**Kick-off: remote control panel for the cryopump**

Fab technicians programme and watch our cryopump at the pump, often in a dim service bay and in gloves. They need a small keypad and display terminal that hangs on the pump's electronics housing. The control program stays in the pump.

Volume is 2,000 a year. Parts, assembly and tooling spread over three years may cost 180 dollars a unit.

**Mates with**
- The pump's pivot bracket: 106 mm wide, with one 10-32 UNF screw at each side, driven outward. The pivot axis lies 30.5 mm behind our back, 50 mm from mid-height. The screws clamp us at any tilt from 0 to 65 degrees. Some pumps need the axis above our middle, others below.
- One cable: DE-9 plug, 4-40 jack screws, hood up to 35 x 15 mm, supplying 12 V at 0.25 A.
- An earth strap with a 6-32 ring terminal.

**Targets**
- Closed size, mounts included: 230 wide, 150 high, 95 mm deep. Mass 0.9 kg.
- One line of 16 characters, readable at 1 m, in the dark and from the side.
- 22 keys: ten numerals, enter, clear, six function, two menu, two scroll. Centres at least 16 mm apart, 2 to 5 N with a clear snap, 100,000 presses each.
- A 10 N push on any key bends the face by less than 1 mm.
- Out of use, a 50 N knock on the front must not press a key. Getting to the keys takes one gloved hand and 8 N at most. Whatever protects them stays attached, and stays where it is put.
- The face is wiped with dilute isopropanol. None may reach contacts or electronics.
- Room air, 0 to 50 °C. Any plastic housing round the electronics is rated V-0.
- The electronics come out on site with a screwdriver and a spanner.

## Design

**What the brief loads**

Three forces matter. A finger pushes a key with 10 N, a knock pushes the closed front with 50 N, and a hand pulls the front open with up to 8 N. All of them end at two pivot screws 50 mm from mid-height. A 10 N push on the lowest key row, 94 mm below the upper pivots, gives 0.94 N m. The panel's weight, some 90 mm from the pivots with the cover hanging open, adds up to 0.65, so the pump's clamped screws must hold about 1.6 N m. A knock may turn the panel on them, which presses no key.

**Keys under one unbroken skin**

Twenty-two sealed pushbuttons at even 5 dollars would take 110 of the 180 dollars, and each would need its own hole and seal. The cost aim and the wiping both point to a laminate: one film over snap domes on a circuit.

The keys stand in two blocks, each up to three columns wide and four rows high, at 21 x 18 mm. The display sits above them, so the working hand does not cover the text.

The domes are bought as one array: 12 mm, 2.5 N, 0.5 mm travel. Over each, the 0.254 mm copolyester film is formed into a cone 14 mm wide and 0.35 mm high, 0.1 mm clear of the dome. To close, the cone moves 0.6 mm, from 0.35 above the film's plane to 0.25 below. Its slant is only 0.012 mm longer than its 5 mm flat length, so it rolls through with little stretch. I estimate that the film adds 1.2 N and that, with the thin film over the domes, the key snaps at 3.8 N. Channels in the spacer under the film let air pass from key to key and into the electronics box, so the face needs no vent.

**A display that makes its own light**

A plain LCD is cheaper, but needs a backlight in the dark and fades from the side. A 16-character fluorescent module draws 1 W. The whole terminal draws 1.3 W, or 0.11 A at 12 V. Spread over some 0.075 m² of case at 10 W/m²K, that warms it by about 2 K, so the box can stay closed. A clear polycarbonate pane behind the film stands 0.5 mm off the glass.

**A box inside a can**

The board could be screwed straight into the outer case. Then the face would have to seal against the case wall, and service would mean stripping the case. Instead the keypad, display and board form a closed terminal with a moulded housing. It drops into the case from the front, with a 0.6 mm seam round its face.

The keypad's backer is 1.5 mm aluminium on six steel standoffs. The housing's four towers clamp the board against four of them. The other two stand 22 mm either side of the socket and take the plug's push and pull. Taken as a strip 56 mm wide below the display opening, spanning 138 mm between towers, the backer bends about 0.5 mm under 10 N. The same sum for 1 mm sheet gives 1.7 mm.

The housing's rim squeezes a 3 mm foam ring to 2.1 mm. Four flanged brass inserts in its back take the 6-32 rear screws, so the case is clamped metal to metal. At 1 N m a screw pulls 1 / (0.2 x 0.0035) = 1,430 N. On the flange's 36 mm² that is 40 MPa, against a yield of about 90 MPa for annealed 5052.

Fluid that passes the seam must not reach the board. The housing has 0.2 mm of play round socket and stud, so two rings, cut from the waste inside the rim's foam, are squeezed between their collars and the board. In a housing sealed like that, trapped air would load the keys. It breathes through a 3 mm hole in its back, under a membrane patch, and a wider hole in the case behind it. The membrane is oleophobic, because isopropanol can soak through a plain one.

From 0 to 65 degrees of tilt, the case's lowest line moves 12 mm across its lower bend. Holes in underside and back alone would leave up to 3.3 mm of fluid standing, so two drain slots, 14 mm long and 4 mm wide, are pierced across the bend.

**Guarding the keys**

A shutter sliding down must travel about 85 mm to clear the text and keys. Even in a case 150 mm high, that leaves 65 mm in its guides for a shutter some 200 mm wide, which one finger pulling off-centre would cock. A drop-down cover has one axis and no guides.

The cover is a flat 1.5 mm aluminium sheet, hinged at the lower front edge. Closed on the rim, it clears the keys by 3.8 mm. If only a 70 mm strip of it carried the 50 N across 130 mm, it would bend 1.7 mm.

The sheet's 107 g makes about 70 N mm about the hinge, and pull, strike, leaf and paint bring it to about 90. A bought friction hinge of 150 N mm therefore holds it at any angle. A 4 N pot magnet keeps it closed. At the wire pull, 120 mm from the hinge, magnet and friction need 4.0 + 1.3 = 5.3 N. Were the panel flat on its back, past its 65 degrees of tilt, the cover's 90 N mm would add 0.8 N, which makes about 6.1. Pushed right round, the cover stops against the case's underside at about 271 degrees.

**Why aluminium, and why drawn**

Case, cover, backer and brackets weigh about 0.44 kg in 1.5 mm 5052. In 1 mm steel they would weigh 0.86 kg, nearly the whole allowance.

A folded case needs four corners welded and dressed before paint. A drawn one comes off the press closed and round-edged. It is 31 mm deep with 9.5 mm corners, so it takes two draws with an anneal between them, and its holes are pierced afterwards.

**Hanging either way up**

Two angle brackets put their ears 106 mm apart, outside the pump's bracket. Each ear has two stainless 10-32 clinch nuts 100 mm apart, placed symmetrically. One bracket serves both sides, and the panel hangs from its upper or lower pair. The feet point outward, which leaves the space between the ears to the plug.

Nuts flush with the 1.5 mm ears would give the pump's screws under two turns, and a stripped thread could drop the panel. The clinch nuts have 3.7 mm of thread, over four turns, as in a plain 10-32 nut. Their heads stand out on the ears' outer sides, so the screws pull them into the sheet.

**Plug and earth**

The DE-9 socket stands on the board in a well in the housing, behind a window in the case. Together they leave 38 x 17 mm clear round the socket, and 36.5 x 15.5 at the well's rounded floor. A hexagon stud joins the board's earth land to the case's bare back. A collar in the housing keeps it from turning when the strap's nut is tightened.

**Making 2,000 a year**

Cover, backer, brackets and strike are laser cut, which saves blanking dies. The brackets get one bend. The foam and flat films are cut on steel-rule dies, so webs stay at 2.5 mm or more. The overlay is pressure-formed warm. The housing is V-0 ABS, moulded with 2 mm walls, 1.5 degrees of draft and no undercuts. Domes, hinge, display, socket, magnet, vent patch and fasteners are bought.

**Putting it together**

1. Clinch the nuts into the brackets and the standoffs into the backer, and melt the inserts into the housing. Stick the vent patch inside it.
2. Laminate the keypad on the backer over two pins, then fit magnet and foam.
3. Fit socket, stud, their foam rings and display to the board, screw the board to the backer and plug in the keypad's flat cable.
4. Close the housing with four screws.
5. Lower the terminal into the case and drive the rear screws through brackets and case. Fit the earth washer and nut.
6. Screw pull and strike to the cover, rivet the hinge to it, then rivet the hinge to the case.

**Check against the brief**

The model doesn't yet have the seal at the seam that is called for below.

- **Size:** met, 208 x 133 x 84 mm over hinge, ears and pull, of 230 x 150 x 95.
- **Mass:** met, 0.75 kg of 0.9.
- **Mounting, plug and strap:** plug met, with 36.5 x 15.5 mm for a hood of 35 x 15, strap met by the 6-32 stud, mounting in size only. The screws' torque must be tested, and with it their grip against 1.6 N m. Whether the pump's screws reach through ear and nut, 3.8 mm together, has to be checked.
- **Supply:** met, 0.11 A of 0.25.
- **Display:** 16 characters, met. Reading distance and angle are to be tested.
- **Keys:** 22 at 18 mm or more, against 16, met. Force, snap and life are to be tested.
- **Face stiffness:** about 0.5 mm by estimate, to be tested.
- **50 N knock:** met by calculation, 1.7 mm of 3.8.
- **Opening force:** 6.1 N at most by calculation, to be tested. So is the wire's grip in a glove, with 8.9 mm behind it for a fingertip. Where tolerances add up, the strike can meet the magnet up to 0.35 mm before the cover meets the rim. At the widest gap the pull falls to about 2 N.
- **Cover stays attached and where it is put:** attached by rivets, and held by the hinge's nominal torque, 150 against 90 N mm. Whether that still holds at the torque's lower tolerance and after wear has to be worked out with the hinge's maker and tested.
- **Wiping:** not met yet, and to be tested once changed. The keys are sealed, foam closes the housing at rim, socket and stud, and the case drains from 0 to 65 degrees. But fluid can still pass the seam, creep between the housing's back and the case to the window, and reach the plug's contacts. It can also creep into the towers, where only plain washers close the screw holes to the board. Before release the seam needs a seal. How it closes round the hinge's leaf, which runs through the seam, and still lets the terminal out with a screwdriver and a spanner has to be worked out.
- **0 to 50 °C:** to be tested.
- **V-0 housing:** V-0 ABS is called for. The grade's data sheet must show that rating down to 1.3 mm, the wall of the stud's collar.
- **Service:** met with the plug's two jack screws, four rear screws and one nut, and the two pivot screws first where the pump hides them. The same four screws hold the brackets, so the case comes loose too. A worn keypad is replaced whole.
- **Cost:** not costed. The laminate, laser-cut flats, steel-rule dies and single bracket serve it. Before release, parts, assembly and the tooling's share over 6,000 units have to be priced against 180 dollars.

design.py (build123d, millimetres) builds the pieces and their assembly, and ends with product, the parts list, where each made piece names the folder of its shop programs. Its other words: bodies: what moves as one, the first standing still; joins: how the copies of a body hold; joints: a tree, each at 0 in the pose drawn; after: joints that move first; holds_by: the pair that keeps a setting, or hand, or load; stops: copies that meet at the end of a range; cables: drawn only; order: each copy with the way it comes from, and how far; show: about six seconds of the product at work; stands: false if it is held, hung or bolted down; mounted: what a wall, door or bench holds; part_of: the larger machine; carries: the load of its use; yearly: how many are made in a year; spec: the ratings, loads, sizes and flows of such a product; harnesses: wires and cables with their ends, holds and runs, cut to length.

FILE: design.py
"""Cryopump keypad and display: a membrane terminal in a drawn can, with a drop-down cover and two tilt brackets."""
from math import asin, degrees, radians, tan

from build123d import *


# Panel frame: X to the operator's right, Y up, Z from the back of the case toward the operator.
SHEET, CORNER_R = 1.5, 2
CASE_W, CASE_H, CASE_D, CASE_R, BACK_R = 208, 130, 31, 9.5, 12.7
WINDOW, WINDOW_AT = (41.5, 19), (30, -37.5)  # passes the hood of a DE-9 plug
EARTH_AT = (0, -47)  # 6-32 UNC stud for the pump's earth strap
DRAIN, DRAIN_PITCH, DRAIN_TILT = (4, 14, 1.5), 90, 65 / 2  # slots across the lower bend reach the lowest line at any tilt
BREATHER_AT, BREATHER_HOLE, BREATHER = (0, 0), 3, (12, 0.3)  # the housing's vent, under a membrane patch
SCREW_PITCH, SCREW_HOLE = (162.5, 64.5), 4.3
SCREWS = [(i * SCREW_PITCH[0] / 2, j * SCREW_PITCH[1] / 2) for i in (-1, 1) for j in (-1, 1)]

# Brackets
EAR_SPAN, EAR, EAR_R = 106, 38.5, 6.5
FOOT, FOOT_R, BRACKET_H, BEND_R = 40, 8, 116, 1.5
FOOT_HOLE_X = (SCREW_PITCH[0] - EAR_SPAN) / 2
PIVOT_PITCH, PIVOT_OUT = 100, 30.5  # 10-32 UNF clinch nuts take the pump's pivot screws, either way up
CLINCH_NUT = (6.35, 1.4, 8.6, 2.3)  # hole, shank length, head diameter, head height

# Threads (diameter, pitch) and pan head screws (thread, length, head diameter, head height)
UN4, UN6, UN10 = (2.84, 0.635), (3.5, 0.794), (4.83, 0.794)
M1_6, M2, M3 = (1.6, 0.35), (2, 0.4), (3, 0.5)
REAR_SCREW = (UN6, 9.5, 6.9, 2.5)
EARTH_SCREW, HOUSING_SCREW, BOARD_SCREW = (UN6, 6.4, 6.9, 2.5), (UN4, 9.5, 5.5, 2), (UN4, 6.4, 5.5, 2)
PULL_SCREW, DISPLAY_SCREW, HOUSING_WASHER = (M1_6, 5, 3.2, 1.3), (M2, 10, 4, 1.6), (7, 3.2, 0.5)
WASHER_T, NUT_AF, NUT_H = 0.6, 7.9, 2.8
CLINCH = 0.08  # a clinched head or a heat-set knurl sinks into its seat and is drawn as this interference

# Cover, pull and catch
PULL_D, PULL_SPAN, PULL_OUT, PULL_R, PULL_Y = 3.2, 38, 10.5, 3.2, 54.5
PULL_HOLE, PULL_TAP, PULL_DRILL = 2, 4, (1.25, 5)
SEAM = 0.5  # room for the coats on rim and cover, and for the scatter of trim and rivet holes
COVER_Z = CASE_D + SEAM
STRIKE, STRIKE_Y, MAGNET_Y = (48, 14, 1), 55, 56
MAGNET_D, MAGNET_H, MAGNET_STUD, MAGNET_HOLE, MAGNET_NUT = 10, 4.5, 7, 3.4, (5.5, 2.4, 1.6)

# Stock friction hinge on the lower front edge; the cover can fold right under the case without prying on the rim
LEAF_T, LEAF_W, HINGE_L, KNUCKLES, KNUCKLE_GAP, CURL = 1.2, 17, 127, 9, 0.4, 290
PIN_R, LEAF_RELIEF = 1.75, 3.7
CASE_LINE, COVER_LINE = 12.5, 8.5  # from the pin to the rivets, whose tails stay clear of backer and keypad
HINGE_Y, HINGE_Z = -CASE_H / 2 + SHEET - PIN_R, COVER_Z + PIN_R
HINGE_NOTCH = (HINGE_L + 2, 2 * LEAF_RELIEF, 0.8)
RIVET_D, RIVET_HOLE, RIVET_HEAD, RIVET_ANGLE = 2.4, 2.5, 4.8, 120  # ISO 15978
RIVET_XS = (-54, -18, 18, 54)

# The backer shuts the case's mouth but for a seam; housing, board and keypad share one middle
MIDDLE, BACKER_SEAM = (0, -3), 0.6
BACKER, BACKER_R = (CASE_W - 2 * (SHEET + BACKER_SEAM), CASE_H - 2 * (SHEET + BACKER_SEAM)), CASE_R - SHEET - BACKER_SEAM
BOARD, BOARD_T, BOARD_HOLE, BOARD_SEAT = (150, 100), 1.6, 3.2, 9.5
STANDOFF_D, STANDOFF_L = 4.22, 12.7
BOARD_Z = SHEET + BOARD_SEAT + BOARD_T
BACKER_TOP = BOARD_Z + STANDOFF_L
TAIL_SLOT, TAIL_AT, TAIL_SOCKET_AT = (16, 19), (-73, 17), (-68, 17)

# The earth stud is a male-female standoff between the board's earth land and the case's bare floor
STUD_AF, STUD_L, STUD_TAP, EARTH_HOLE = 7.9, 9.5, 6.4, 3.7

# Inner housing: the board lies on its four towers, and its four inserts take the rear screws
WELL, WELL_AT, WELL_DEPTH, WELL_DRAFT, WELL_R, WELL_BLEND = (44, 17), (33, -36.5), 4.8, 5, 1.5, 0.8
SOCKET_CUTOUT = (32, 13.5)
HOUSING, HOUSING_R, WALL, DRAFT, BOSS_DRAFT = (187, 107), 7, 2, 1.5, 0.75
GASKET_W, GASKET_T, GASKET_GAP = 5, 3, 2.1  # foam all round the rim, drawn unsqueezed
HOUSING_D = BACKER_TOP - 2 * SHEET - GASKET_GAP
TOWERS, TOWER_D, TOWER_BORE = [(i * 69, j * 40) for i in (-1, 1) for j in (-1, 1)], 10.8, 7.6
INSERT_D, INSERT_L, INSERT_FLANGE, BOSS_D, BOSS_H = 5, 7.1, (8, 0.8), 10, 10.5  # the case is clamped on the flanges
COLLAR_T, COLLAR_PLAY, COLLAR_H, SEAL_W = 1.4, 0.2, BOARD_SEAT - GASKET_GAP, 3  # the rim's foam also seals both collars to the board

# The standard 80 x 36 character module, with four holes and a 14-pin header
DISPLAY_AT, DISPLAY_CARD, GLASS, DISPLAY_WINDOW = (0, 28.5), (80, 36), (70, 22, 7.2), (66, 12)
GLASS_OPENING = (GLASS[0] + 3, GLASS[1] + 3)
MOUNT_PITCH, MOUNT_HOLE, DISPLAY_SPACER, DISPLAY_NUT = (75, 31), 2.5, (4.8, 2.3, 3.2), (4, 1.6)
MOUNTS = [(DISPLAY_AT[0] + i * MOUNT_PITCH[0] / 2, DISPLAY_AT[1] + j * MOUNT_PITCH[1] / 2) for i in (-1, 1) for j in (-1, 1)]
HEADER_PITCH, LEAD_HOLE = 2.54, 1
HEADER = [(-32 + k * HEADER_PITCH, MOUNT_PITCH[1] / 2) for k in range(14)]

# DE-9 socket to IEC 60807-3, shell size E
SOCKET_AT, FLANGE, FLANGE_R, SHELL, SHELL_H = (30, -36.5), (30.8, 12.5, 0.8), 1, (16.3, 7.9), 6
POST_PITCH, POST_D, NOTCH_PITCH = 25, 4.8, 8
CONTACTS = [((k - 2) * 2.77, 1.42) for k in range(5)] + [((k - 1.5) * 2.77, -1.42) for k in range(4)]
SOCKET_SEAT = BOARD_SEAT - WELL_DEPTH
JACK_POSTS = [(SOCKET_AT[0] + side * POST_PITCH / 2, SOCKET_AT[1]) for side in (-1, 1)]
SOCKET_STAYS = [(SOCKET_AT[0] + side * 22, SOCKET_AT[1]) for side in (-1, 1)]  # a standoff at each end takes the cable's pull
STANDOFFS = TOWERS + SOCKET_STAYS

# Keypad laminate, from the backer upward
KEYPAD, KEYPAD_R, FILLER_T, FILLER_PLAY = (180, 102), 1, 1.5, 0.4
JIG_HOLES, JIG_HOLE = [(side * 84, MIDDLE[1]) for side in (-1, 1)], 3  # backer and layers are laid up on two pins
ADHESIVE_T, CIRCUIT_T, SWITCH_SPACER_T, RETAINER_T, OVERLAY_SPACER_T, OVERLAY_T = LAYERS = (0.1, 0.8, 0.3, 0.05, 0.05, 0.254)
KEY_X, KEY_Y, BLOCK_X, BLOCK_Y = 21, 18, 37, -17
NUMBER_KEYS = [(BLOCK_X + i * KEY_X, BLOCK_Y + j * KEY_Y) for j in (1.5, 0.5, -0.5, -1.5) for i in (-1, 0, 1)]
FUNCTION_KEYS = [(-BLOCK_X + i * KEY_X, BLOCK_Y + j * KEY_Y) for j in (-0.5, -1.5) for i in (-1, 0, 1)]
ARROW_KEYS = [(-BLOCK_X + i * KEY_X, BLOCK_Y + j * KEY_Y) for i, j in ((0, 1.5), (-1, 0.5), (0, 0.5), (1, 0.5))]
KEYS = NUMBER_KEYS + FUNCTION_KEYS + ARROW_KEYS
LINKS = [(x, y + KEY_Y / 2) for x, y in KEYS if (x, y + KEY_Y) in KEYS]
# A key is a shallow cone that stands 0.1 over its dome and rolls through the film's plane without stretching.
# It adds a level 1.2 N to the dome's 2.5: with the retainer the key snaps at 3.8 N, and closes at 2.6 N after 0.6.
KEY_D, KEY_TOP, EMBOSS, KEY_OPENING = 14, 4, 0.35, (18, 15)
DOME_D, DOME_FLATS, CROWN_D, DOME_T, DOME_TRAVEL, DOME_NEST, VENT, VENT_L = 12, 10, 4, 0.1, 0.5, 10.4, 3, 7

UP = (Align.CENTER, Align.CENTER, Align.MIN)
DOWN = (Align.CENTER, Align.CENTER, Align.MAX)


def from_behind(at):
    """A place on the panel, as seen from the back."""
    return -at[0], at[1]


def can(inset, depth=CASE_D):
    """The solid form of the case, inset from its outside."""
    with BuildPart() as form:
        with BuildSketch(Plane.XY.offset(inset)):
            Rectangle(CASE_W - 2 * inset, CASE_H - 2 * inset)
        extrude(amount=depth - inset)
        fillet(form.edges().group_by(Axis.Z)[0], BACK_R - inset)
        fillet(form.edges().filter_by(Axis.Z), CASE_R - inset)
    return form.part


def make_case():
    with BuildPart() as case:
        add(can(0))
        add(can(SHEET), mode=Mode.SUBTRACT)
        with BuildSketch():
            with Locations(*SCREWS, EARTH_AT, BREATHER_AT):
                Circle(SCREW_HOLE / 2)
            with Locations(WINDOW_AT):
                Rectangle(*WINDOW)
        extrude(amount=SHEET, mode=Mode.SUBTRACT)
        bend = Plane((0, BACK_R - CASE_H / 2, BACK_R), x_dir=(1, 0, 0), z_dir=(0, -1, -tan(radians(DRAIN_TILT))))
        with BuildSketch(bend), GridLocations(DRAIN_PITCH, 0, 2, 1):
            RectangleRounded(*DRAIN)
        extrude(amount=BACK_R, mode=Mode.SUBTRACT)
        underside = Plane.XZ.offset(CASE_H / 2)
        with BuildSketch(underside), Locations((0, HINGE_Z)):
            RectangleRounded(*HINGE_NOTCH)  # notch for the knuckles
        extrude(amount=-SHEET, mode=Mode.SUBTRACT)
        with Locations(underside), Locations([(x, HINGE_Z - CASE_LINE) for x in RIVET_XS]):
            CounterSinkHole(RIVET_HOLE / 2, RIVET_HEAD / 2, SHEET, RIVET_ANGLE)  # hinge rivets
    return case.part


def make_bracket():
    with BuildPart() as bracket:
        with BuildSketch(Plane.XZ) as angle:
            Polygon((0, 0), (FOOT, 0), (FOOT, SHEET), (SHEET, SHEET), (SHEET, EAR), (0, EAR), align=None)
            fillet(angle.vertices().sort_by_distance((SHEET, SHEET, 0))[0], BEND_R)
            fillet(angle.vertices().sort_by_distance((0, 0, 0))[0], BEND_R + SHEET)
        extrude(amount=BRACKET_H / 2, both=True)
        fillet(bracket.edges().filter_by(Axis.Z).group_by(Axis.X)[-1], FOOT_R)
        fillet(bracket.edges().filter_by(Axis.X).group_by(Axis.Z)[-1], EAR_R)
        with Locations((FOOT_HOLE_X, 0)), GridLocations(0, SCREW_PITCH[1], 1, 2):
            Hole(SCREW_HOLE / 2)
        with Locations(Plane.YZ), Locations((0, PIVOT_OUT)), GridLocations(PIVOT_PITCH, 0, 2, 1):
            Hole(CLINCH_NUT[0] / 2)
    return bracket.part


def make_cover():
    with BuildPart() as cover:
        with BuildSketch():
            RectangleRounded(CASE_W, CASE_H, CASE_R)
            with Locations((0, HINGE_Y)):
                RectangleRounded(*HINGE_NOTCH, mode=Mode.SUBTRACT)  # notch for the knuckles
            with Locations((0, PULL_Y)), GridLocations(PULL_SPAN, 0, 2, 1):
                Circle(PULL_HOLE / 2, mode=Mode.SUBTRACT)
        extrude(amount=SHEET)
        with Locations([(x, HINGE_Y + COVER_LINE, SHEET) for x in RIVET_XS]):
            CounterSinkHole(RIVET_HOLE / 2, RIVET_HEAD / 2, SHEET, RIVET_ANGLE)
    return cover.part


def make_pull():
    half = PULL_SPAN / 2
    with BuildPart() as pull:
        with BuildLine(Plane.XZ):
            FilletPolyline((-half, 0), (-half, PULL_OUT), (half, PULL_OUT), (half, 0), radius=PULL_R)
        with BuildSketch(), Locations((-half, 0)):
            Circle(PULL_D / 2)
        sweep()
        with GridLocations(PULL_SPAN, 0, 2, 1):  # both ends tapped M1.6
            Hole(PULL_DRILL[0] / 2, PULL_DRILL[1])
            Hole(M1_6[0] / 2, PULL_TAP)
    return pull.part


def make_strike():
    with BuildPart() as strike:
        with BuildSketch():
            RectangleRounded(*STRIKE[:2], CORNER_R)
            with Locations((0, PULL_Y - STRIKE_Y)), GridLocations(PULL_SPAN, 0, 2, 1):
                Circle(PULL_HOLE / 2, mode=Mode.SUBTRACT)
        extrude(amount=STRIKE[2])
    return strike.part


def tub(inset):
    """The solid form of the housing with the socket's well, inset from its outside."""
    with BuildPart() as form:
        with BuildSketch(Plane.XY.offset(inset)), Locations(MIDDLE):
            RectangleRounded(HOUSING[0] - 2 * inset, HOUSING[1] - 2 * inset, HOUSING_R - inset)
        extrude(amount=HOUSING_D - inset, taper=-DRAFT)
        fillet(form.edges().group_by(Axis.Z)[0], 2 * WALL - inset)
        with BuildSketch(Plane.XY.offset(WELL_DEPTH + inset)), Locations(WELL_AT):
            RectangleRounded(WELL[0] + 2 * inset, WELL[1] + 2 * inset, WELL_R + inset)
        extrude(amount=-WELL_DEPTH, taper=-WELL_DRAFT, mode=Mode.SUBTRACT)
        back, floor = form.faces().filter_by(Plane.XY).sort_by(Axis.Z)[:2]
        fillet(back.inner_wires()[0].edges() + floor.edges(), WELL_BLEND)
    return form.part


def housing_pockets():
    """What is cored from the housing's back: the towers' bores, the inserts' seats and the room round the socket's flange."""
    with BuildPart() as pockets:
        with BuildSketch(Plane.XY.offset(BOARD_SEAT - WALL)), Locations(TOWERS):
            Circle(TOWER_BORE / 2)
        extrude(amount=WALL - BOARD_SEAT, taper=-BOSS_DRAFT)
        with Locations(SCREWS):
            Cylinder(INSERT_D / 2, BOSS_H - WALL, align=UP)
            Cylinder(INSERT_FLANGE[0] / 2 + COLLAR_PLAY, INSERT_FLANGE[1], align=UP)
        with BuildSketch(Plane.XY.offset(WELL_DEPTH)), Locations(SOCKET_AT):
            RectangleRounded(*SOCKET_CUTOUT, WELL_R)
        extrude(amount=WALL / 2)
    return pockets.part


def make_housing():
    with BuildPart() as housing:
        add(tub(0))
        add(tub(WALL), mode=Mode.SUBTRACT)
        for places, d, height in ((TOWERS, TOWER_D, BOARD_SEAT), (SCREWS, BOSS_D, BOSS_H)):
            with BuildSketch(Plane.XY.offset(height)), Locations(places):
                Circle(d / 2)
            extrude(amount=WALL - height, taper=-BOSS_DRAFT)
        floor = housing.faces().filter_by(Plane.XY).sort_by(Axis.Z)[1]
        fillet([root for root in floor.edges() if root.is_closed], WALL / 4)
        # A hexagon collar keeps the earth stud from turning
        with BuildSketch(Plane.XY.offset(COLLAR_H)), Locations(EARTH_AT):
            RegularPolygon(STUD_AF / 2 + COLLAR_PLAY + COLLAR_T, 6, major_radius=False)
        extrude(amount=WALL - COLLAR_H, taper=-BOSS_DRAFT)
        with BuildSketch(), Locations(EARTH_AT):
            RegularPolygon(STUD_AF / 2 + COLLAR_PLAY, 6, major_radius=False)
        extrude(amount=COLLAR_H, taper=-BOSS_DRAFT, mode=Mode.SUBTRACT)
        # A low collar round the socket's body squeezes its seal against the board
        with BuildSketch(Plane.XY.offset(COLLAR_H)), Locations(SOCKET_AT):
            RectangleRounded(FLANGE[0] + 2 * (COLLAR_PLAY + COLLAR_T), FLANGE[1] + 2 * (COLLAR_PLAY + COLLAR_T), FLANGE_R + COLLAR_T)
        extrude(amount=WELL_DEPTH + WALL - COLLAR_H, taper=-BOSS_DRAFT)
        add(housing_pockets(), mode=Mode.SUBTRACT)
        with BuildSketch(Plane.XY.offset(WELL_DEPTH)):
            with Locations(SOCKET_AT):
                RectangleRounded(FLANGE[0] + 2 * COLLAR_PLAY, FLANGE[1] + 2 * COLLAR_PLAY, FLANGE_R)
            with Locations(TOWERS):
                Circle(BOARD_HOLE / 2 + COLLAR_PLAY / 2)
        extrude(amount=SOCKET_SEAT, taper=-BOSS_DRAFT, mode=Mode.SUBTRACT)
        with Locations(BREATHER_AT):
            Hole(BREATHER_HOLE / 2)
    return housing.part


def make_gasket():
    lean = HOUSING_D * tan(radians(DRAFT))
    with BuildPart() as gasket:
        with BuildSketch():
            RectangleRounded(*HOUSING, HOUSING_R)
            offset(amount=lean + (GASKET_W - WALL) / 2)
            offset(amount=-GASKET_W, mode=Mode.SUBTRACT)
        extrude(amount=GASKET_T)
    return gasket.part


def make_socket_seal():
    """Foam round the socket's body, between its collar and the board, drawn unsqueezed."""
    with BuildPart() as seal:
        with BuildSketch():
            RectangleRounded(FLANGE[0] + 2 * SEAL_W, FLANGE[1] + 2 * SEAL_W, FLANGE_R + SEAL_W)
            RectangleRounded(*FLANGE[:2], FLANGE_R, mode=Mode.SUBTRACT)
        extrude(amount=GASKET_T)
    return seal.part


def make_stud_seal():
    """Foam round the earth stud, between its collar and the board, drawn unsqueezed."""
    with BuildPart() as seal:
        with BuildSketch():
            RegularPolygon(STUD_AF / 2 + SEAL_W, 6, major_radius=False)
            RegularPolygon(STUD_AF / 2, 6, major_radius=False, mode=Mode.SUBTRACT)
        extrude(amount=GASKET_T)
    return seal.part


def backer_openings():
    with BuildSketch() as openings:
        with Locations(DISPLAY_AT):
            RectangleRounded(*GLASS_OPENING, CORNER_R)
        with Locations(TAIL_AT):
            RectangleRounded(*TAIL_SLOT, CORNER_R)
    return openings.sketch


def make_backer(stock=0):
    with BuildPart() as backer:
        with BuildSketch():
            RectangleRounded(*BACKER, BACKER_R)
            with Locations((0, -BACKER[1] / 2)):
                RectangleRounded(HINGE_NOTCH[0], 2 * LEAF_T, HINGE_NOTCH[2], mode=Mode.SUBTRACT)  # passes the hinge's leaf
            add(backer_openings(), mode=Mode.SUBTRACT)
        extrude(amount=SHEET)
        with Locations(STANDOFFS):
            Hole((STANDOFF_D - stock) / 2)
        with Locations(JIG_HOLES):
            Hole(JIG_HOLE / 2)
        with Locations((0, MAGNET_Y)):
            Hole(MAGNET_HOLE / 2)
    return backer.part


def layer(thickness, openings=None):
    """One layer of the keypad, with the display's window, the jig's holes and openings of its own."""
    with BuildPart() as film:
        with BuildSketch():
            with Locations(MIDDLE):
                RectangleRounded(*KEYPAD, KEYPAD_R)
            with Locations(DISPLAY_AT):
                RectangleRounded(*DISPLAY_WINDOW, CORNER_R, mode=Mode.SUBTRACT)
            with Locations(JIG_HOLES):
                Circle(JIG_HOLE / 2, mode=Mode.SUBTRACT)
            if openings:
                add(openings, mode=Mode.SUBTRACT)
        extrude(amount=thickness)
    return film.part


def embossed(flat, thickness, form):
    """A film, raised over the form at every key."""
    with BuildPart() as film:
        add(flat)
        with Locations([(x, y, thickness) for x, y in KEYS]):
            add(form)
        with Locations(KEYS):
            add(form, mode=Mode.SUBTRACT)
    return film.part


def make_rear_adhesive():
    return layer(ADHESIVE_T, backer_openings())


def make_key_circuit():
    return layer(CIRCUIT_T)


def make_switch_spacer():
    with BuildSketch() as openings:
        with Locations(KEYS):
            RectangleRounded(DOME_NEST, DOME_NEST, CORNER_R)
        # Air leaves a pressed key along its column, across one row and past the window into the housing
        with Locations(*LINKS, (KEYS[0][0], KEYS[0][1] + KEY_Y / 2)):
            Rectangle(VENT, KEY_Y)
        with Locations((0, BLOCK_Y - KEY_Y / 2)):
            Rectangle(2 * (BLOCK_X + KEY_X), VENT)
    return layer(SWITCH_SPACER_T, openings.sketch)


def make_overlay_spacer():
    with BuildSketch() as openings, Locations(KEYS):
        RectangleRounded(*KEY_OPENING, CORNER_R)
    return layer(OVERLAY_SPACER_T, openings.sketch)


def key_pillow():
    with BuildPart() as pillow:
        Cone(KEY_D / 2, KEY_TOP / 2, EMBOSS, align=UP)
    return pillow.part


def make_overlay():
    with BuildPart() as flat:
        with BuildSketch(), Locations(MIDDLE):
            RectangleRounded(*KEYPAD, KEYPAD_R)
        extrude(amount=OVERLAY_T)
    return embossed(flat.part, OVERLAY_T, key_pillow())


def make_window_filler():
    """A clear pane, bonded behind the overlay, that guards the display's glass."""
    with BuildPart() as filler:
        with BuildSketch():
            RectangleRounded(*DISPLAY_WINDOW, CORNER_R)
            offset(amount=-FILLER_PLAY)
        extrude(amount=FILLER_T)
    return filler.part


def make_logic_board():
    """Its parts face the back of the case; the display stands on the other side."""
    with BuildPart() as board:
        with BuildSketch(), Locations(MIDDLE):
            RectangleRounded(*BOARD, CORNER_R)
        extrude(amount=BOARD_T)
        with Locations([from_behind(at) for at in STANDOFFS + JACK_POSTS]):
            Hole(BOARD_HOLE / 2)
        with Locations(EARTH_AT):
            Hole(EARTH_HOLE / 2)
        with Locations(MOUNTS):
            Hole(MOUNT_HOLE / 2)
        with Locations(DISPLAY_AT), Locations([from_behind(pin) for pin in HEADER]):
            Hole(LEAD_HOLE / 2)
        with Locations(from_behind(SOCKET_AT)), Locations(CONTACTS):
            Hole(LEAD_HOLE / 2)
    return board.part


# Bought parts
def leaf(count, line):
    """A hinge leaf with so many knuckles. The pin lies along X, and the plate runs toward +Y below it."""
    pitch = (HINGE_L + KNUCKLE_GAP) / KNUCKLES
    with BuildPart() as hinge:
        with BuildSketch(Plane.XY.offset(-PIN_R - LEAF_T)):
            with Locations((0, LEAF_W)):
                Rectangle(HINGE_L, LEAF_W - LEAF_RELIEF, align=(Align.CENTER, Align.MAX))
                with GridLocations(2 * pitch, 0, count, 1):
                    Rectangle(pitch - KNUCKLE_GAP, LEAF_W, align=(Align.CENTER, Align.MAX))
            with Locations([(x, line) for x in RIVET_XS]):
                Circle(RIVET_HOLE / 2, mode=Mode.SUBTRACT)
        extrude(amount=LEAF_T)
        revolve(hinge.faces().group_by(Axis.Y)[0], -Axis.X, CURL)
    return hinge.part


def make_case_leaf():
    """The friction hinge's fixed part, with the pin staked in it."""
    with BuildPart() as fixed:
        add(leaf(KNUCKLES // 2, CASE_LINE))
        Cylinder(PIN_R, HINGE_L, rotation=(0, 90, 0))
    return fixed.part


def make_cover_leaf():
    """The friction hinge's moving part, whose sprung knuckles grip the pin."""
    return leaf(KNUCKLES // 2 + 1, COVER_LINE)


def make_dome():
    """The snap dome's fixed part, which stands on four feet. It and the crown are one springy shell."""
    with BuildPart() as dome:
        with BuildSketch(Plane.XZ):
            with BuildLine():
                under, over = [TangentArc((CROWN_D / 2, DOME_TRAVEL + z), (DOME_D / 2, z), tangent=(1, 0)) for z in (0, DOME_T)]
                Line(under @ 0, over @ 0)
                Line(under @ 1, over @ 1)
            make_face()
        revolve()
        Box(DOME_FLATS, DOME_FLATS, DOME_D, mode=Mode.INTERSECT)
    return dome.part


def make_dome_crown():
    """The snap dome's moving part, which a finger drives onto the centre contact through the overlay."""
    with BuildPart() as crown, Locations((0, 0, DOME_TRAVEL)):
        Cylinder(CROWN_D / 2, DOME_T, align=UP)
    return crown.part


def make_dome_retainer():
    """The dome array's adhesive film, which lies unbroken over every dome, as rolled down on the switch spacer."""
    foot = DOME_T - SWITCH_SPACER_T
    with BuildPart() as cap:
        with BuildSketch(Plane.XZ):
            with BuildLine():
                top = TangentArc((CROWN_D / 2, DOME_TRAVEL + foot), (DOME_D / 2, foot), tangent=(1, 0))
                Polyline(top @ 0, (0, DOME_TRAVEL + foot), (0, foot), top @ 1)
            make_face()
        revolve()
        split(bisect_by=Plane.XY)
    with BuildSketch() as vents, Locations(LINKS):
        Rectangle(VENT, VENT_L)  # lets the air under the overlay's keys into the spacer's channels
    return embossed(layer(RETAINER_T, vents.sketch), RETAINER_T, cap.part)


def make_display():
    with BuildPart() as display:
        Box(*DISPLAY_CARD, BOARD_T, align=UP)
        with GridLocations(*MOUNT_PITCH, 2, 2):
            Hole(MOUNT_HOLE / 2)
        with Locations((0, 0, BOARD_T)):
            Box(*GLASS, align=UP)
        with Locations(HEADER):
            Box(HEADER_PITCH, HEADER_PITCH, HEADER_PITCH, align=DOWN)
            Cylinder(0.4, 6, align=DOWN)
    return display.part


def make_ring(d, bore, length):
    with BuildPart() as ring:
        Cylinder(d / 2, length, align=UP)
        Hole(bore / 2)
    return ring.part


def dee(inset):
    """The socket's D, with sides at 10 degrees."""
    with BuildSketch() as outline:
        Trapezoid(SHELL[0] + 1, SHELL[1], 80, rotation=180)
        fillet(outline.vertices(), 2.6)
        offset(amount=-inset)
    return outline.sketch


def make_socket_shell():
    with BuildPart() as shell:
        with BuildSketch():
            RectangleRounded(*FLANGE[:2], FLANGE_R)
        extrude(amount=-FLANGE[2])
        extrude(dee(-0.8), 0.8)
        extrude(dee(0), SHELL_H)
        extrude(dee(0.4), SHELL_H, both=True, mode=Mode.SUBTRACT)
        with GridLocations(POST_PITCH, 0, 2, 1):  # round 4-40 UNC jack posts
            Cylinder(POST_D / 2, SHELL_H, align=UP)
            Cylinder(POST_D / 2, SOCKET_SEAT, align=DOWN)
            Hole(UN4[0] / 2)  # tapped through, for the screws that clamp the socket to the board
        with GridLocations(NOTCH_PITCH, FLANGE[1], 4, 2):  # notches between the flange's folded tabs
            Box(NOTCH_PITCH / 2, 0.8, FLANGE[2], align=DOWN, mode=Mode.SUBTRACT)
    return shell.part


def make_socket_insert():
    with BuildPart() as insert:
        with BuildSketch(Plane.XY.offset(-SOCKET_SEAT)):  # the body stands on the board, as wide as the flange
            RectangleRounded(*FLANGE[:2], FLANGE_R)
            with GridLocations(POST_PITCH, 0, 2, 1):
                Circle(POST_D / 2, mode=Mode.SUBTRACT)
        extrude(amount=SOCKET_SEAT - FLANGE[2])
        extrude(dee(0.4), SHELL_H)
        extrude(dee(0.4), -SOCKET_SEAT)
        with Locations(CONTACTS):
            Cylinder(0.35, SOCKET_SEAT + 3, align=DOWN)
            with Locations((0, 0, SHELL_H)):
                CounterSinkHole(0.55, 0.9, SHELL_H)
    return insert.part


def make_screw(thread, length, head_d, head_h):
    r = thread[0] / 2
    with BuildPart() as screw:
        with BuildSketch(Plane.XZ):
            with BuildLine():
                Polyline((0, head_h), (0, -length), (0.7 * r, -length), (r, 0.3 * r - length), (r, 0), (head_d / 2, 0), (head_d / 2, 0.45 * head_h))
                TangentArc((0, head_h), (head_d / 2, 0.45 * head_h), tangent=(1, 0))
            make_face()
        revolve()
        with BuildSketch(Plane.XZ, Plane.YZ), Locations((0, 0.65 * head_h)):  # cross recess
            Trapezoid(0.58 * head_d, 0.7 * head_h, 52, rotation=180)
        extrude(amount=0.07 * head_d, both=True, mode=Mode.SUBTRACT)
    return screw.part


def make_nut(thread, flats, height, collar=0):
    with BuildPart() as nut:
        Cylinder(0.58 * flats, height, align=UP)
        chamfer(nut.edges().filter_by(GeomType.CIRCLE), 0.09 * flats)
        with BuildSketch():
            RegularPolygon(flats / 2, 6, major_radius=False)
        extrude(amount=height, mode=Mode.INTERSECT)
        if collar:
            Cylinder(0.47 * flats, height + collar, align=UP)
        Hole(thread[0] / 2)
    return nut.part


def make_toothed_washer():
    # The earth nut's washer, drawn with its teeth flat
    with BuildPart() as washer:
        with BuildSketch():
            Circle(4.7)
            with PolarLocations(4.7, 12):
                Rectangle(2, 1, mode=Mode.SUBTRACT)
        extrude(amount=WASHER_T)
        Hole(1.85)
    return washer.part


def make_clinch_nut():
    """Its head stands on the ear's outer side, and its shank ends just short of the inner one."""
    hole, shank, head_d, head_h = CLINCH_NUT
    with BuildPart() as nut:
        Cylinder(head_d / 2, head_h, align=UP)
        Cylinder((hole + CLINCH) / 2, shank, align=DOWN)
        Hole(UN10[0] / 2)
        chamfer(nut.edges().group_by(Axis.Z)[-1], 0.15)
    return nut.part


def make_standoff():
    return make_ring(STANDOFF_D + CLINCH, UN4[0], STANDOFF_L)


def make_housing_insert():
    with BuildPart() as insert:
        Cylinder((INSERT_D + CLINCH) / 2, INSERT_L, align=UP)
        Cylinder(INSERT_FLANGE[0] / 2, INSERT_FLANGE[1], align=UP)
        Hole(UN6[0] / 2)
    return insert.part


def make_earth_stud():
    with BuildPart() as stud:
        with BuildSketch():
            RegularPolygon(STUD_AF / 2, 6, major_radius=False)
        extrude(amount=BOARD_SEAT)
        Cylinder(UN6[0] / 2, STUD_L, align=DOWN)
        chamfer(stud.edges().sort_by(Axis.Z)[0], 0.5)
        with Locations((0, 0, -STUD_L)):
            Cone(0.8, 0, 0.4, align=UP, mode=Mode.SUBTRACT)  # the cupped end of a rolled thread
        with Locations((0, 0, BOARD_SEAT)):
            Hole(UN6[0] / 2, STUD_TAP)
    return stud.part


def make_magnet():
    with BuildPart() as magnet:
        Cylinder(MAGNET_D / 2, MAGNET_H, align=UP)
        Cylinder(M3[0] / 2, MAGNET_STUD, align=DOWN)
    return magnet.part


def make_breather():
    with BuildPart() as patch:
        Cylinder(BREATHER[0] / 2, BREATHER[1], align=UP)
    return patch.part


def make_rivet():
    """A countersunk blind rivet, as set."""
    r, head, grip = RIVET_D / 2, RIVET_HEAD / 2, SHEET + LEAF_T
    sunk, end = (head - r) / tan(radians(RIVET_ANGLE / 2)), grip + 2.6
    with BuildPart() as rivet:
        with BuildSketch(Plane.XZ):
            Polygon((0, 0), (0, -end), (r, -end), (1.8, -grip - 1), (1.8, -grip), (r, -grip), (r, -sunk), (head, 0), align=None)
        revolve()
    return rivet.part


PANEL = Plane((0, 0, LEAF_T + PIN_R - HINGE_Y), x_dir=(0, -1, 0), z_dir=(-1, 0, 0)).location
FLIP = Rot(0, 180, 0)


def on_panel(at, z):
    return PANEL * Pos(*at, z)


def on_backer(layers, at=(0, 0)):
    """The place on top of so many layers of the keypad."""
    return on_panel(at, BACKER_TOP + sum(LAYERS[:layers]))


if __name__ == "__main__":
    bracket, clinch_nut, rivet, dome, crown = make_bracket(), make_clinch_nut(), make_rivet(), make_dome(), make_dome_crown()
    rear_screw, board_screw, pull_screw = make_screw(*REAR_SCREW), make_screw(*BOARD_SCREW), make_screw(*PULL_SCREW)
    standoff, insert, housing_screw, washer = make_standoff(), make_housing_insert(), make_screw(*HOUSING_SCREW), make_ring(*HOUSING_WASHER)
    display_spacer, display_screw, display_nut = make_ring(*DISPLAY_SPACER), make_screw(*DISPLAY_SCREW), make_nut(M2, *DISPLAY_NUT)
    brackets = [PANEL * FLIP * Rot(0, 0, turn) * Pos(EAR_SPAN / 2, 0) for turn in (0, 180)]
    hinge, socket = on_panel((0, HINGE_Y), HINGE_Z), on_panel(SOCKET_AT, SHEET + WELL_DEPTH) * FLIP
    assembly = Compound(children=[
        PANEL * make_case(),  # Case-1
        *[place * bracket for place in brackets],  # Bracket
        *[place * Pos(SHEET, side * PIVOT_PITCH / 2, PIVOT_OUT) * Rot(0, 90, 0) * clinch_nut for place in brackets for side in (-1, 1)],  # Clinch nut
        *[on_panel(at, -SHEET) * FLIP * rear_screw for at in SCREWS],  # Rear screw
        on_panel(EARTH_AT, SHEET) * make_earth_stud(),  # Earth stud-1
        on_panel(EARTH_AT, BOARD_Z) * make_screw(*EARTH_SCREW),  # Earth screw-1
        on_panel(EARTH_AT, 0) * FLIP * make_toothed_washer(),  # Toothed washer-1
        on_panel(EARTH_AT, -WASHER_T) * FLIP * Rot(0, 0, 20) * make_nut(UN6, NUT_AF, NUT_H),  # Earth nut-1
        on_panel((0, 0), SHEET) * make_housing(),  # Housing-1
        on_panel(BREATHER_AT, SHEET + WALL) * make_breather(),  # Breather-1
        *[on_panel(at, SHEET) * insert for at in SCREWS],  # Housing insert
        *[on_panel(at, SHEET + BOARD_SEAT - WALL) * FLIP * washer for at in TOWERS],  # Housing washer
        *[on_panel(at, SHEET + BOARD_SEAT - WALL - HOUSING_WASHER[2]) * FLIP * housing_screw for at in TOWERS],  # Housing screw
        on_panel((0, 0), BACKER_TOP - SHEET) * make_backer(),  # Backer-1
        on_panel(MIDDLE, BACKER_TOP - SHEET) * FLIP * make_gasket(),  # Gasket-1
        *[on_backer(0, at) * FLIP * standoff for at in STANDOFFS],  # Standoff
        on_backer(0, (0, MAGNET_Y)) * make_magnet(),  # Magnet-1
        on_panel((0, MAGNET_Y), BACKER_TOP - SHEET) * FLIP * make_nut(M3, *MAGNET_NUT),  # Magnet nut-1
        on_backer(0) * make_rear_adhesive(),  # Rear adhesive-1
        on_backer(1) * make_key_circuit(),  # Key circuit-1
        on_backer(2) * make_switch_spacer(),  # Switch spacer-1
        *[on_backer(2, at) * dome for at in KEYS],  # Dome
        *[on_backer(2, at) * crown for at in KEYS],  # Dome crown
        on_backer(3) * make_dome_retainer(),  # Dome retainer-1
        on_backer(4) * make_overlay_spacer(),  # Overlay spacer-1
        on_backer(5) * make_overlay(),  # Overlay-1
        on_backer(5, DISPLAY_AT) * FLIP * make_window_filler(),  # Window filler-1
        on_panel((0, 0), BOARD_Z) * FLIP * make_logic_board(),  # Logic board-1
        *[on_panel(at, BOARD_Z) * display_spacer for at in MOUNTS],  # Display spacer
        on_panel(DISPLAY_AT, BOARD_Z + DISPLAY_SPACER[2]) * make_display(),  # Display-1
        *[on_panel(at, BOARD_Z + DISPLAY_SPACER[2] + BOARD_T) * display_screw for at in MOUNTS],  # Display screw
        *[on_panel(at, BOARD_Z - BOARD_T) * FLIP * display_nut for at in MOUNTS],  # Display nut
        socket * make_socket_shell(),  # Socket shell-1
        socket * make_socket_insert(),  # Socket insert-1
        on_panel(SOCKET_AT, BOARD_Z - BOARD_T) * FLIP * make_socket_seal(),  # Socket seal-1
        on_panel(EARTH_AT, BOARD_Z - BOARD_T) * FLIP * make_stud_seal(),  # Stud seal-1
        *[on_panel(at, BOARD_Z - BOARD_T) * FLIP * board_screw for at in SOCKET_STAYS],  # Board screw
        *[on_panel(at, BOARD_Z) * board_screw for at in JACK_POSTS],  # Board screw
        on_panel((0, 0), COVER_Z) * make_cover(),  # Cover-1
        on_panel((0, PULL_Y), COVER_Z + SHEET) * make_pull(),  # Pull-1
        on_panel((0, STRIKE_Y), COVER_Z - STRIKE[2]) * make_strike(),  # Strike-1
        *[on_panel((side * PULL_SPAN / 2, PULL_Y), COVER_Z - STRIKE[2]) * FLIP * pull_screw for side in (-1, 1)],  # Pull screw
        hinge * Rot(-90, 180, 0) * make_case_leaf(),  # Case leaf-1
        hinge * make_cover_leaf(),  # Cover leaf-1
        *[on_panel((x, -CASE_H / 2), HINGE_Z - CASE_LINE) * Rot(90, 0, 0) * rivet for x in RIVET_XS],  # Rivet
        *[on_panel((x, HINGE_Y + COVER_LINE), COVER_Z + SHEET) * rivet for x in RIVET_XS],  # Rivet
    ])


def point(x, y, z):
    return [round(v, 3) for v in on_panel((x, y), z).position]


def copies(name, last, first=1):
    return [f"{name}-{k}" for k in range(first, last + 1)]


def made(folder, material, finish):
    return {"folder": folder, "material": material, "finish": finish}


def bought(name, material, finish, *threads, **more):
    return {"bought": name, "material": material, "finish": finish, "threads": threads, **more}


def thread(size, male, end, start=0, x=0):
    return {"male": male, "d": size[0], "pitch": size[1], "from": [x, 0, start], "to": [x, 0, end]}


def put(names, way, travel=40):
    return {"put": [names] if isinstance(names, str) else names, "from": way, "travel": travel}


FRONT, BACK, LEFT, RIGHT, BELOW = [-1, 0, 0], [1, 0, 0], [0, 1, 0], [0, -1, 0], [0, 0, -1]
PAINT, STAINLESS, STEEL, ALUMINIUM = "#cfcdc0 paint", "stainless steel 304", "mild steel S235", "aluminium 5052-H32"
DOME = "peel-and-place snap dome switch array on adhesive polyester: four legs, 12 mm, 2.5 N, 28 V 30 mA"
KEY_NAMES = {k: f"key {k}" for k in range(1, len(KEYS) + 1)}
CASE_RIVETS, COVER_RIVETS = copies("Rivet", len(RIVET_XS)), copies("Rivet", 2 * len(RIVET_XS), len(RIVET_XS) + 1)
POSTS, INSERTS = copies("Standoff", len(STANDOFFS)), copies("Housing insert", len(SCREWS))
DOME_ARRAY = ["Dome retainer-1", *copies("Dome", len(KEYS)), *copies("Dome crown", len(KEYS))]
SOCKET = "D-sub DE-9 socket, vertical, with 4-40 jack posts tapped through"
HINGE = "continuous friction torque hinge 127 x 34 open, 0.15 N m, punched"
# Pushed right round, the cover comes to lie against the case's underside.
COVER_SWING = round(270 + degrees(asin(2 * (PIN_R - SHEET) / (HINGE_Z - BACK_R))), 1)

product = {
    "name": "Cryopump keypad and display",
    "yearly": 2000,
    "part_of": "cryopump",
    "stands": False,
    # The whole pad tilts 0 to 65 degrees on the pump's two screws in the upper clinch nuts, whose friction holds it.
    "mounted": copies("Bracket", 2),
    "pieces": {
        "Case": made("case", ALUMINIUM, PAINT),  # annealed between its two draws
        "Bracket": made("bracket", ALUMINIUM, PAINT),
        "Cover": made("cover", ALUMINIUM, PAINT),
        "Pull": made("pull", STEEL, "#4a2428 paint"),
        "Strike": made("strike", "steel DC01", "zinc steel"),
        "Housing": made("housing", "ABS V0", "#3c3c39 plastic"),
        "Backer": made("backer", ALUMINIUM, PAINT),
        "Gasket": made("gasket", "foam", "black rubber"),
        "Socket seal": made("socket_seal", "foam", "black rubber"),
        "Stud seal": made("stud_seal", "foam", "black rubber"),
        "Rear adhesive": made("rear_adhesive", "PET", "white plastic"),  # each film's adhesive counts as part of it
        "Key circuit": made("key_circuit", "FR4", "green plastic"),
        "Switch spacer": made("switch_spacer", "PET", "white plastic"),
        "Overlay spacer": made("overlay_spacer", "PET", "dark grey plastic"),
        "Overlay": made("overlay", "copolyester", "clear"),
        "Window filler": made("window_filler", "PC", "clear"),
        "Logic board": made("logic_board", "FR4", "green plastic"),
        "Case leaf": bought(HINGE, STAINLESS, "stainless steel"),
        "Cover leaf": bought(HINGE, STAINLESS, "stainless steel"),
        "Dome": bought(DOME, "stainless spring steel 301", "nickel", flexible=True),
        "Dome crown": bought(DOME, "stainless spring steel 301", "nickel"),
        "Dome retainer": bought(DOME, "PET", "white plastic", flexible=True),
        "Display": bought("vacuum fluorescent display module 80 x 36, 16 characters, serial, 5 V 1 W", "glass", "#12302e plastic", grams=32),
        "Display spacer": bought("plain round spacer No. 2, 3/16 x 1/8", "brass C360", "nickel"),
        "Display screw": {"bought": "ISO7045 M2x10"},
        "Display nut": {"bought": "ISO4032 M2"},  # set with thread locker, which is no piece here
        "Socket shell": bought(SOCKET, STEEL, "nickel", *[thread(UN4, False, SHELL_H, -SOCKET_SEAT, side * POST_PITCH / 2) for side in (-1, 1)], grams=6),
        "Socket insert": bought(SOCKET, "PBT-GF30 V0", "black plastic", grams=2),
        "Magnet": bought("ferrite pot magnet 10 x 4.5 with M3 stud, 4 N on thick steel", STEEL, "zinc steel", thread(M3, True, -MAGNET_STUD), grams=3),
        "Magnet nut": {"bought": "ISO10511 M3"},
        "Clinch nut": bought("self-clinching nut 10-32 UNF for 1.4 mm sheet and up", STAINLESS, "stainless steel", thread(UN10, False, CLINCH_NUT[3], -CLINCH_NUT[1])),
        "Housing insert": bought("knurled heat-set insert 6-32 UNC with flange", "brass C360", "brass", thread(UN6, False, INSERT_L)),
        "Housing screw": bought("pan head screw 4-40 UNC x 3/8 with locking patch", STAINLESS, "stainless steel", thread(UN4, True, -HOUSING_SCREW[1])),
        "Housing washer": {"bought": "ISO7089 M3"},
        "Breather": bought("adhesive vent patch 12 mm, oleophobic PTFE membrane on polyester", "PET", "white plastic"),
        "Standoff": bought("self-clinching standoff 4-40 UNC x 1/2", STEEL, "zinc steel", thread(UN4, False, STANDOFF_L)),
        "Rear screw": bought("pan head screw 6-32 UNC x 3/8 with locking patch", STAINLESS, "stainless steel", thread(UN6, True, -REAR_SCREW[1])),
        "Earth stud": bought("male-female hexagon standoff 6-32 UNC, 5/16 x 3/8, stud 3/8", STAINLESS, "stainless steel",
                             thread(UN6, True, -STUD_L), thread(UN6, False, BOARD_SEAT - STUD_TAP, BOARD_SEAT)),
        "Earth screw": bought("pan head screw 6-32 UNC x 1/4 with locking patch", STAINLESS, "stainless steel", thread(UN6, True, -EARTH_SCREW[1])),
        "Board screw": bought("pan head screw 4-40 UNC x 1/4 with locking patch", STAINLESS, "stainless steel", thread(UN4, True, -BOARD_SCREW[1])),
        "Pull screw": {"bought": "ISO7045 M1.6x5"},  # set with thread locker too
        "Earth nut": bought("hexagon nut 6-32 UNC", STEEL, "zinc steel", thread(UN6, False, NUT_H)),
        "Toothed washer": bought("external tooth lock washer No. 6", "spring steel", "zinc steel"),
        "Rivet": bought("countersunk blind rivet 2.4 x 6", ALUMINIUM, "aluminium", set=True),
    },
    "bodies": {"case": ["Case-1"], "cover": ["Cover-1", "Pull-1", "Strike-1", "Cover leaf-1", *copies("Pull screw", 2), *COVER_RIVETS],
               **{key: [f"Dome crown-{k}"] for k, key in KEY_NAMES.items()}},
    "joins": [
        # Nuts and posts are clinched (the sheet flows into a groove under their heads) and inserts are melted in
        *[[nut, f"Bracket-{k // 2 + 1}", "press"] for k, nut in enumerate(copies("Clinch nut", 4))],
        *[[post, "Backer-1", "press"] for post in POSTS],
        *[[insert, "Housing-1", "press"] for insert in INSERTS],
        ["Gasket-1", "Backer-1", "glue"],
        ["Socket seal-1", "Logic board-1", "glue"],
        ["Stud seal-1", "Logic board-1", "glue"],
        ["Breather-1", "Housing-1", "glue"],
        ["Rear adhesive-1", "Backer-1", "glue"],
        ["Key circuit-1", "Rear adhesive-1", "glue"],
        ["Switch spacer-1", "Key circuit-1", "glue"],
        ["Dome retainer-1", "Switch spacer-1", "glue"],
        ["Overlay spacer-1", "Dome retainer-1", "glue"],
        ["Overlay-1", "Overlay spacer-1", "glue"],
        ["Window filler-1", "Overlay-1", "glue"],
        *[[part, "Logic board-1", "solder"] for part in ("Display-1", "Socket insert-1")],
    ],
    # The hinge's 150 N mm holds the cover at any angle against the 90 N mm of its weight; the magnet holds it shut on the rim.
    "joints": [{"name": "cover", "type": "hinge", "on": "case", "moves": "cover", "at": point(0, HINGE_Y, HINGE_Z), "axis": RIGHT,
                "range": [0, COVER_SWING], "holds_by": ["Case leaf-1", "Cover leaf-1"]},
               *[{"name": key, "type": "slide", "on": "case", "moves": key, "at": point(*KEYS[k - 1], BACKER_TOP + sum(LAYERS[:2]) + DOME_TRAVEL),
                  "axis": BACK, "range": [0, DOME_TRAVEL], "after": {"cover": 180}} for k, key in KEY_NAMES.items()]],
    # The cover lands on the rim's coat, which is not drawn, and a dome springs back as far as its own shape
    "stops": [*[{"joint": "cover", "at": angle, "between": ["Cover-1", "Case-1"]} for angle in (0, COVER_SWING)],
              *[{"joint": key, "at": DOME_TRAVEL, "between": [f"Dome crown-{k}", "Key circuit-1"]} for k, key in KEY_NAMES.items()]],
    "order": [
        {"put": ["Case-1"]},
        {"group": "logic", "steps": [
            {"put": ["Logic board-1"]}, put(["Socket shell-1", "Socket insert-1"], BACK), put(copies("Board screw", 4, 3), FRONT),
            put("Earth stud-1", BACK), put("Earth screw-1", FRONT), put("Socket seal-1", BACK), put("Stud seal-1", BACK),
            put(copies("Display spacer", 4), FRONT),
            put("Display-1", FRONT), put(copies("Display screw", 4), FRONT), put(copies("Display nut", 4), BACK)]},
        {"group": "face", "steps": [{"put": ["Overlay-1"]}, put("Window filler-1", BACK)]},
        {"group": "housing", "steps": [{"put": ["Housing-1"]}, put(INSERTS, BACK), put("Breather-1", FRONT)]},
        {"group": "terminal", "steps": [
            {"put": ["Backer-1"]}, put(POSTS, FRONT), put("Rear adhesive-1", FRONT), put("Key circuit-1", FRONT),
            put("Switch spacer-1", FRONT), put(DOME_ARRAY, FRONT), put("Overlay spacer-1", FRONT), put("@face", FRONT),
            put("Magnet-1", FRONT), put("Magnet nut-1", BACK), put("Gasket-1", BACK), put("@logic", BACK), put(copies("Board screw", 2), BACK),
            put("@housing", BACK), put(copies("Housing washer", 4), BACK), put(copies("Housing screw", 4), BACK)]},
        put("@terminal", FRONT, 50),
        {"group": "left bracket", "steps": [{"put": ["Bracket-1"]}, put(copies("Clinch nut", 2), LEFT)]},
        {"group": "right bracket", "steps": [{"put": ["Bracket-2"]}, put(copies("Clinch nut", 4, 3), RIGHT)]},
        put("@left bracket", BACK), put("@right bracket", BACK), put(copies("Rear screw", 4), BACK, 50),
        put("Toothed washer-1", BACK), put("Earth nut-1", BACK),
        {"group": "cover", "steps": [
            {"put": ["Cover-1"]}, put("Pull-1", FRONT), put("Strike-1", BACK), put(copies("Pull screw", 2), BACK),
            put(["Case leaf-1", "Cover leaf-1"], BACK), put(COVER_RIVETS, FRONT)]},
        put("@cover", FRONT), put(CASE_RIVETS, BELOW),
    ],
    "harnesses": [
        {"name": "Key tail", "after": "Magnet nut-1",
         "ends": {"keys": {"board": "Key circuit-1", "ref": "J1"}, "logic": {"board": "Logic board-1", "ref": "J2", "after": "Board screw-2"}},
         "runs": [["keys", 26, "logic"]],
         "cables": [{"kind": "FFC 10-way 1.0 pitch", "from": "keys", "to": "logic", "amps": 0.001}]},  # contacts on opposite faces
    ],
    "spec": {
        "size": [CASE_W, 133, 83], "grams": 750, "volts": 12, "watts": 1.3, "range_c": [0, 50], "vacuum": [], "wetted": [],
        "loads": [{"joint": KEY_NAMES[22], "newtons": 10}],
        "mates": [["Socket shell-1", "DE-9 socket", point(*SOCKET_AT, SHEET + WELL_DEPTH), BACK], ["Earth stud-1", "6-32 UNC"],
                  *[[nut, "10-32 UNF"] for nut in copies("Clinch nut", 4)]],
    },
    "carries": [{"on": ["Overlay-1"], "newtons": 10, "way": BACK}],  # a finger's short push, no lasting load
    "show": [{"move": {"cover": 180}, "seconds": 1.8}, {"light": True, "seconds": 0.8},
             *[{"move": {KEY_NAMES[k]: depth}, "seconds": 0.3} for k in (13, 1, 12) for depth in (DOME_TRAVEL, 0)],
             {"move": {"cover": 0}, "seconds": 1.8}],
}
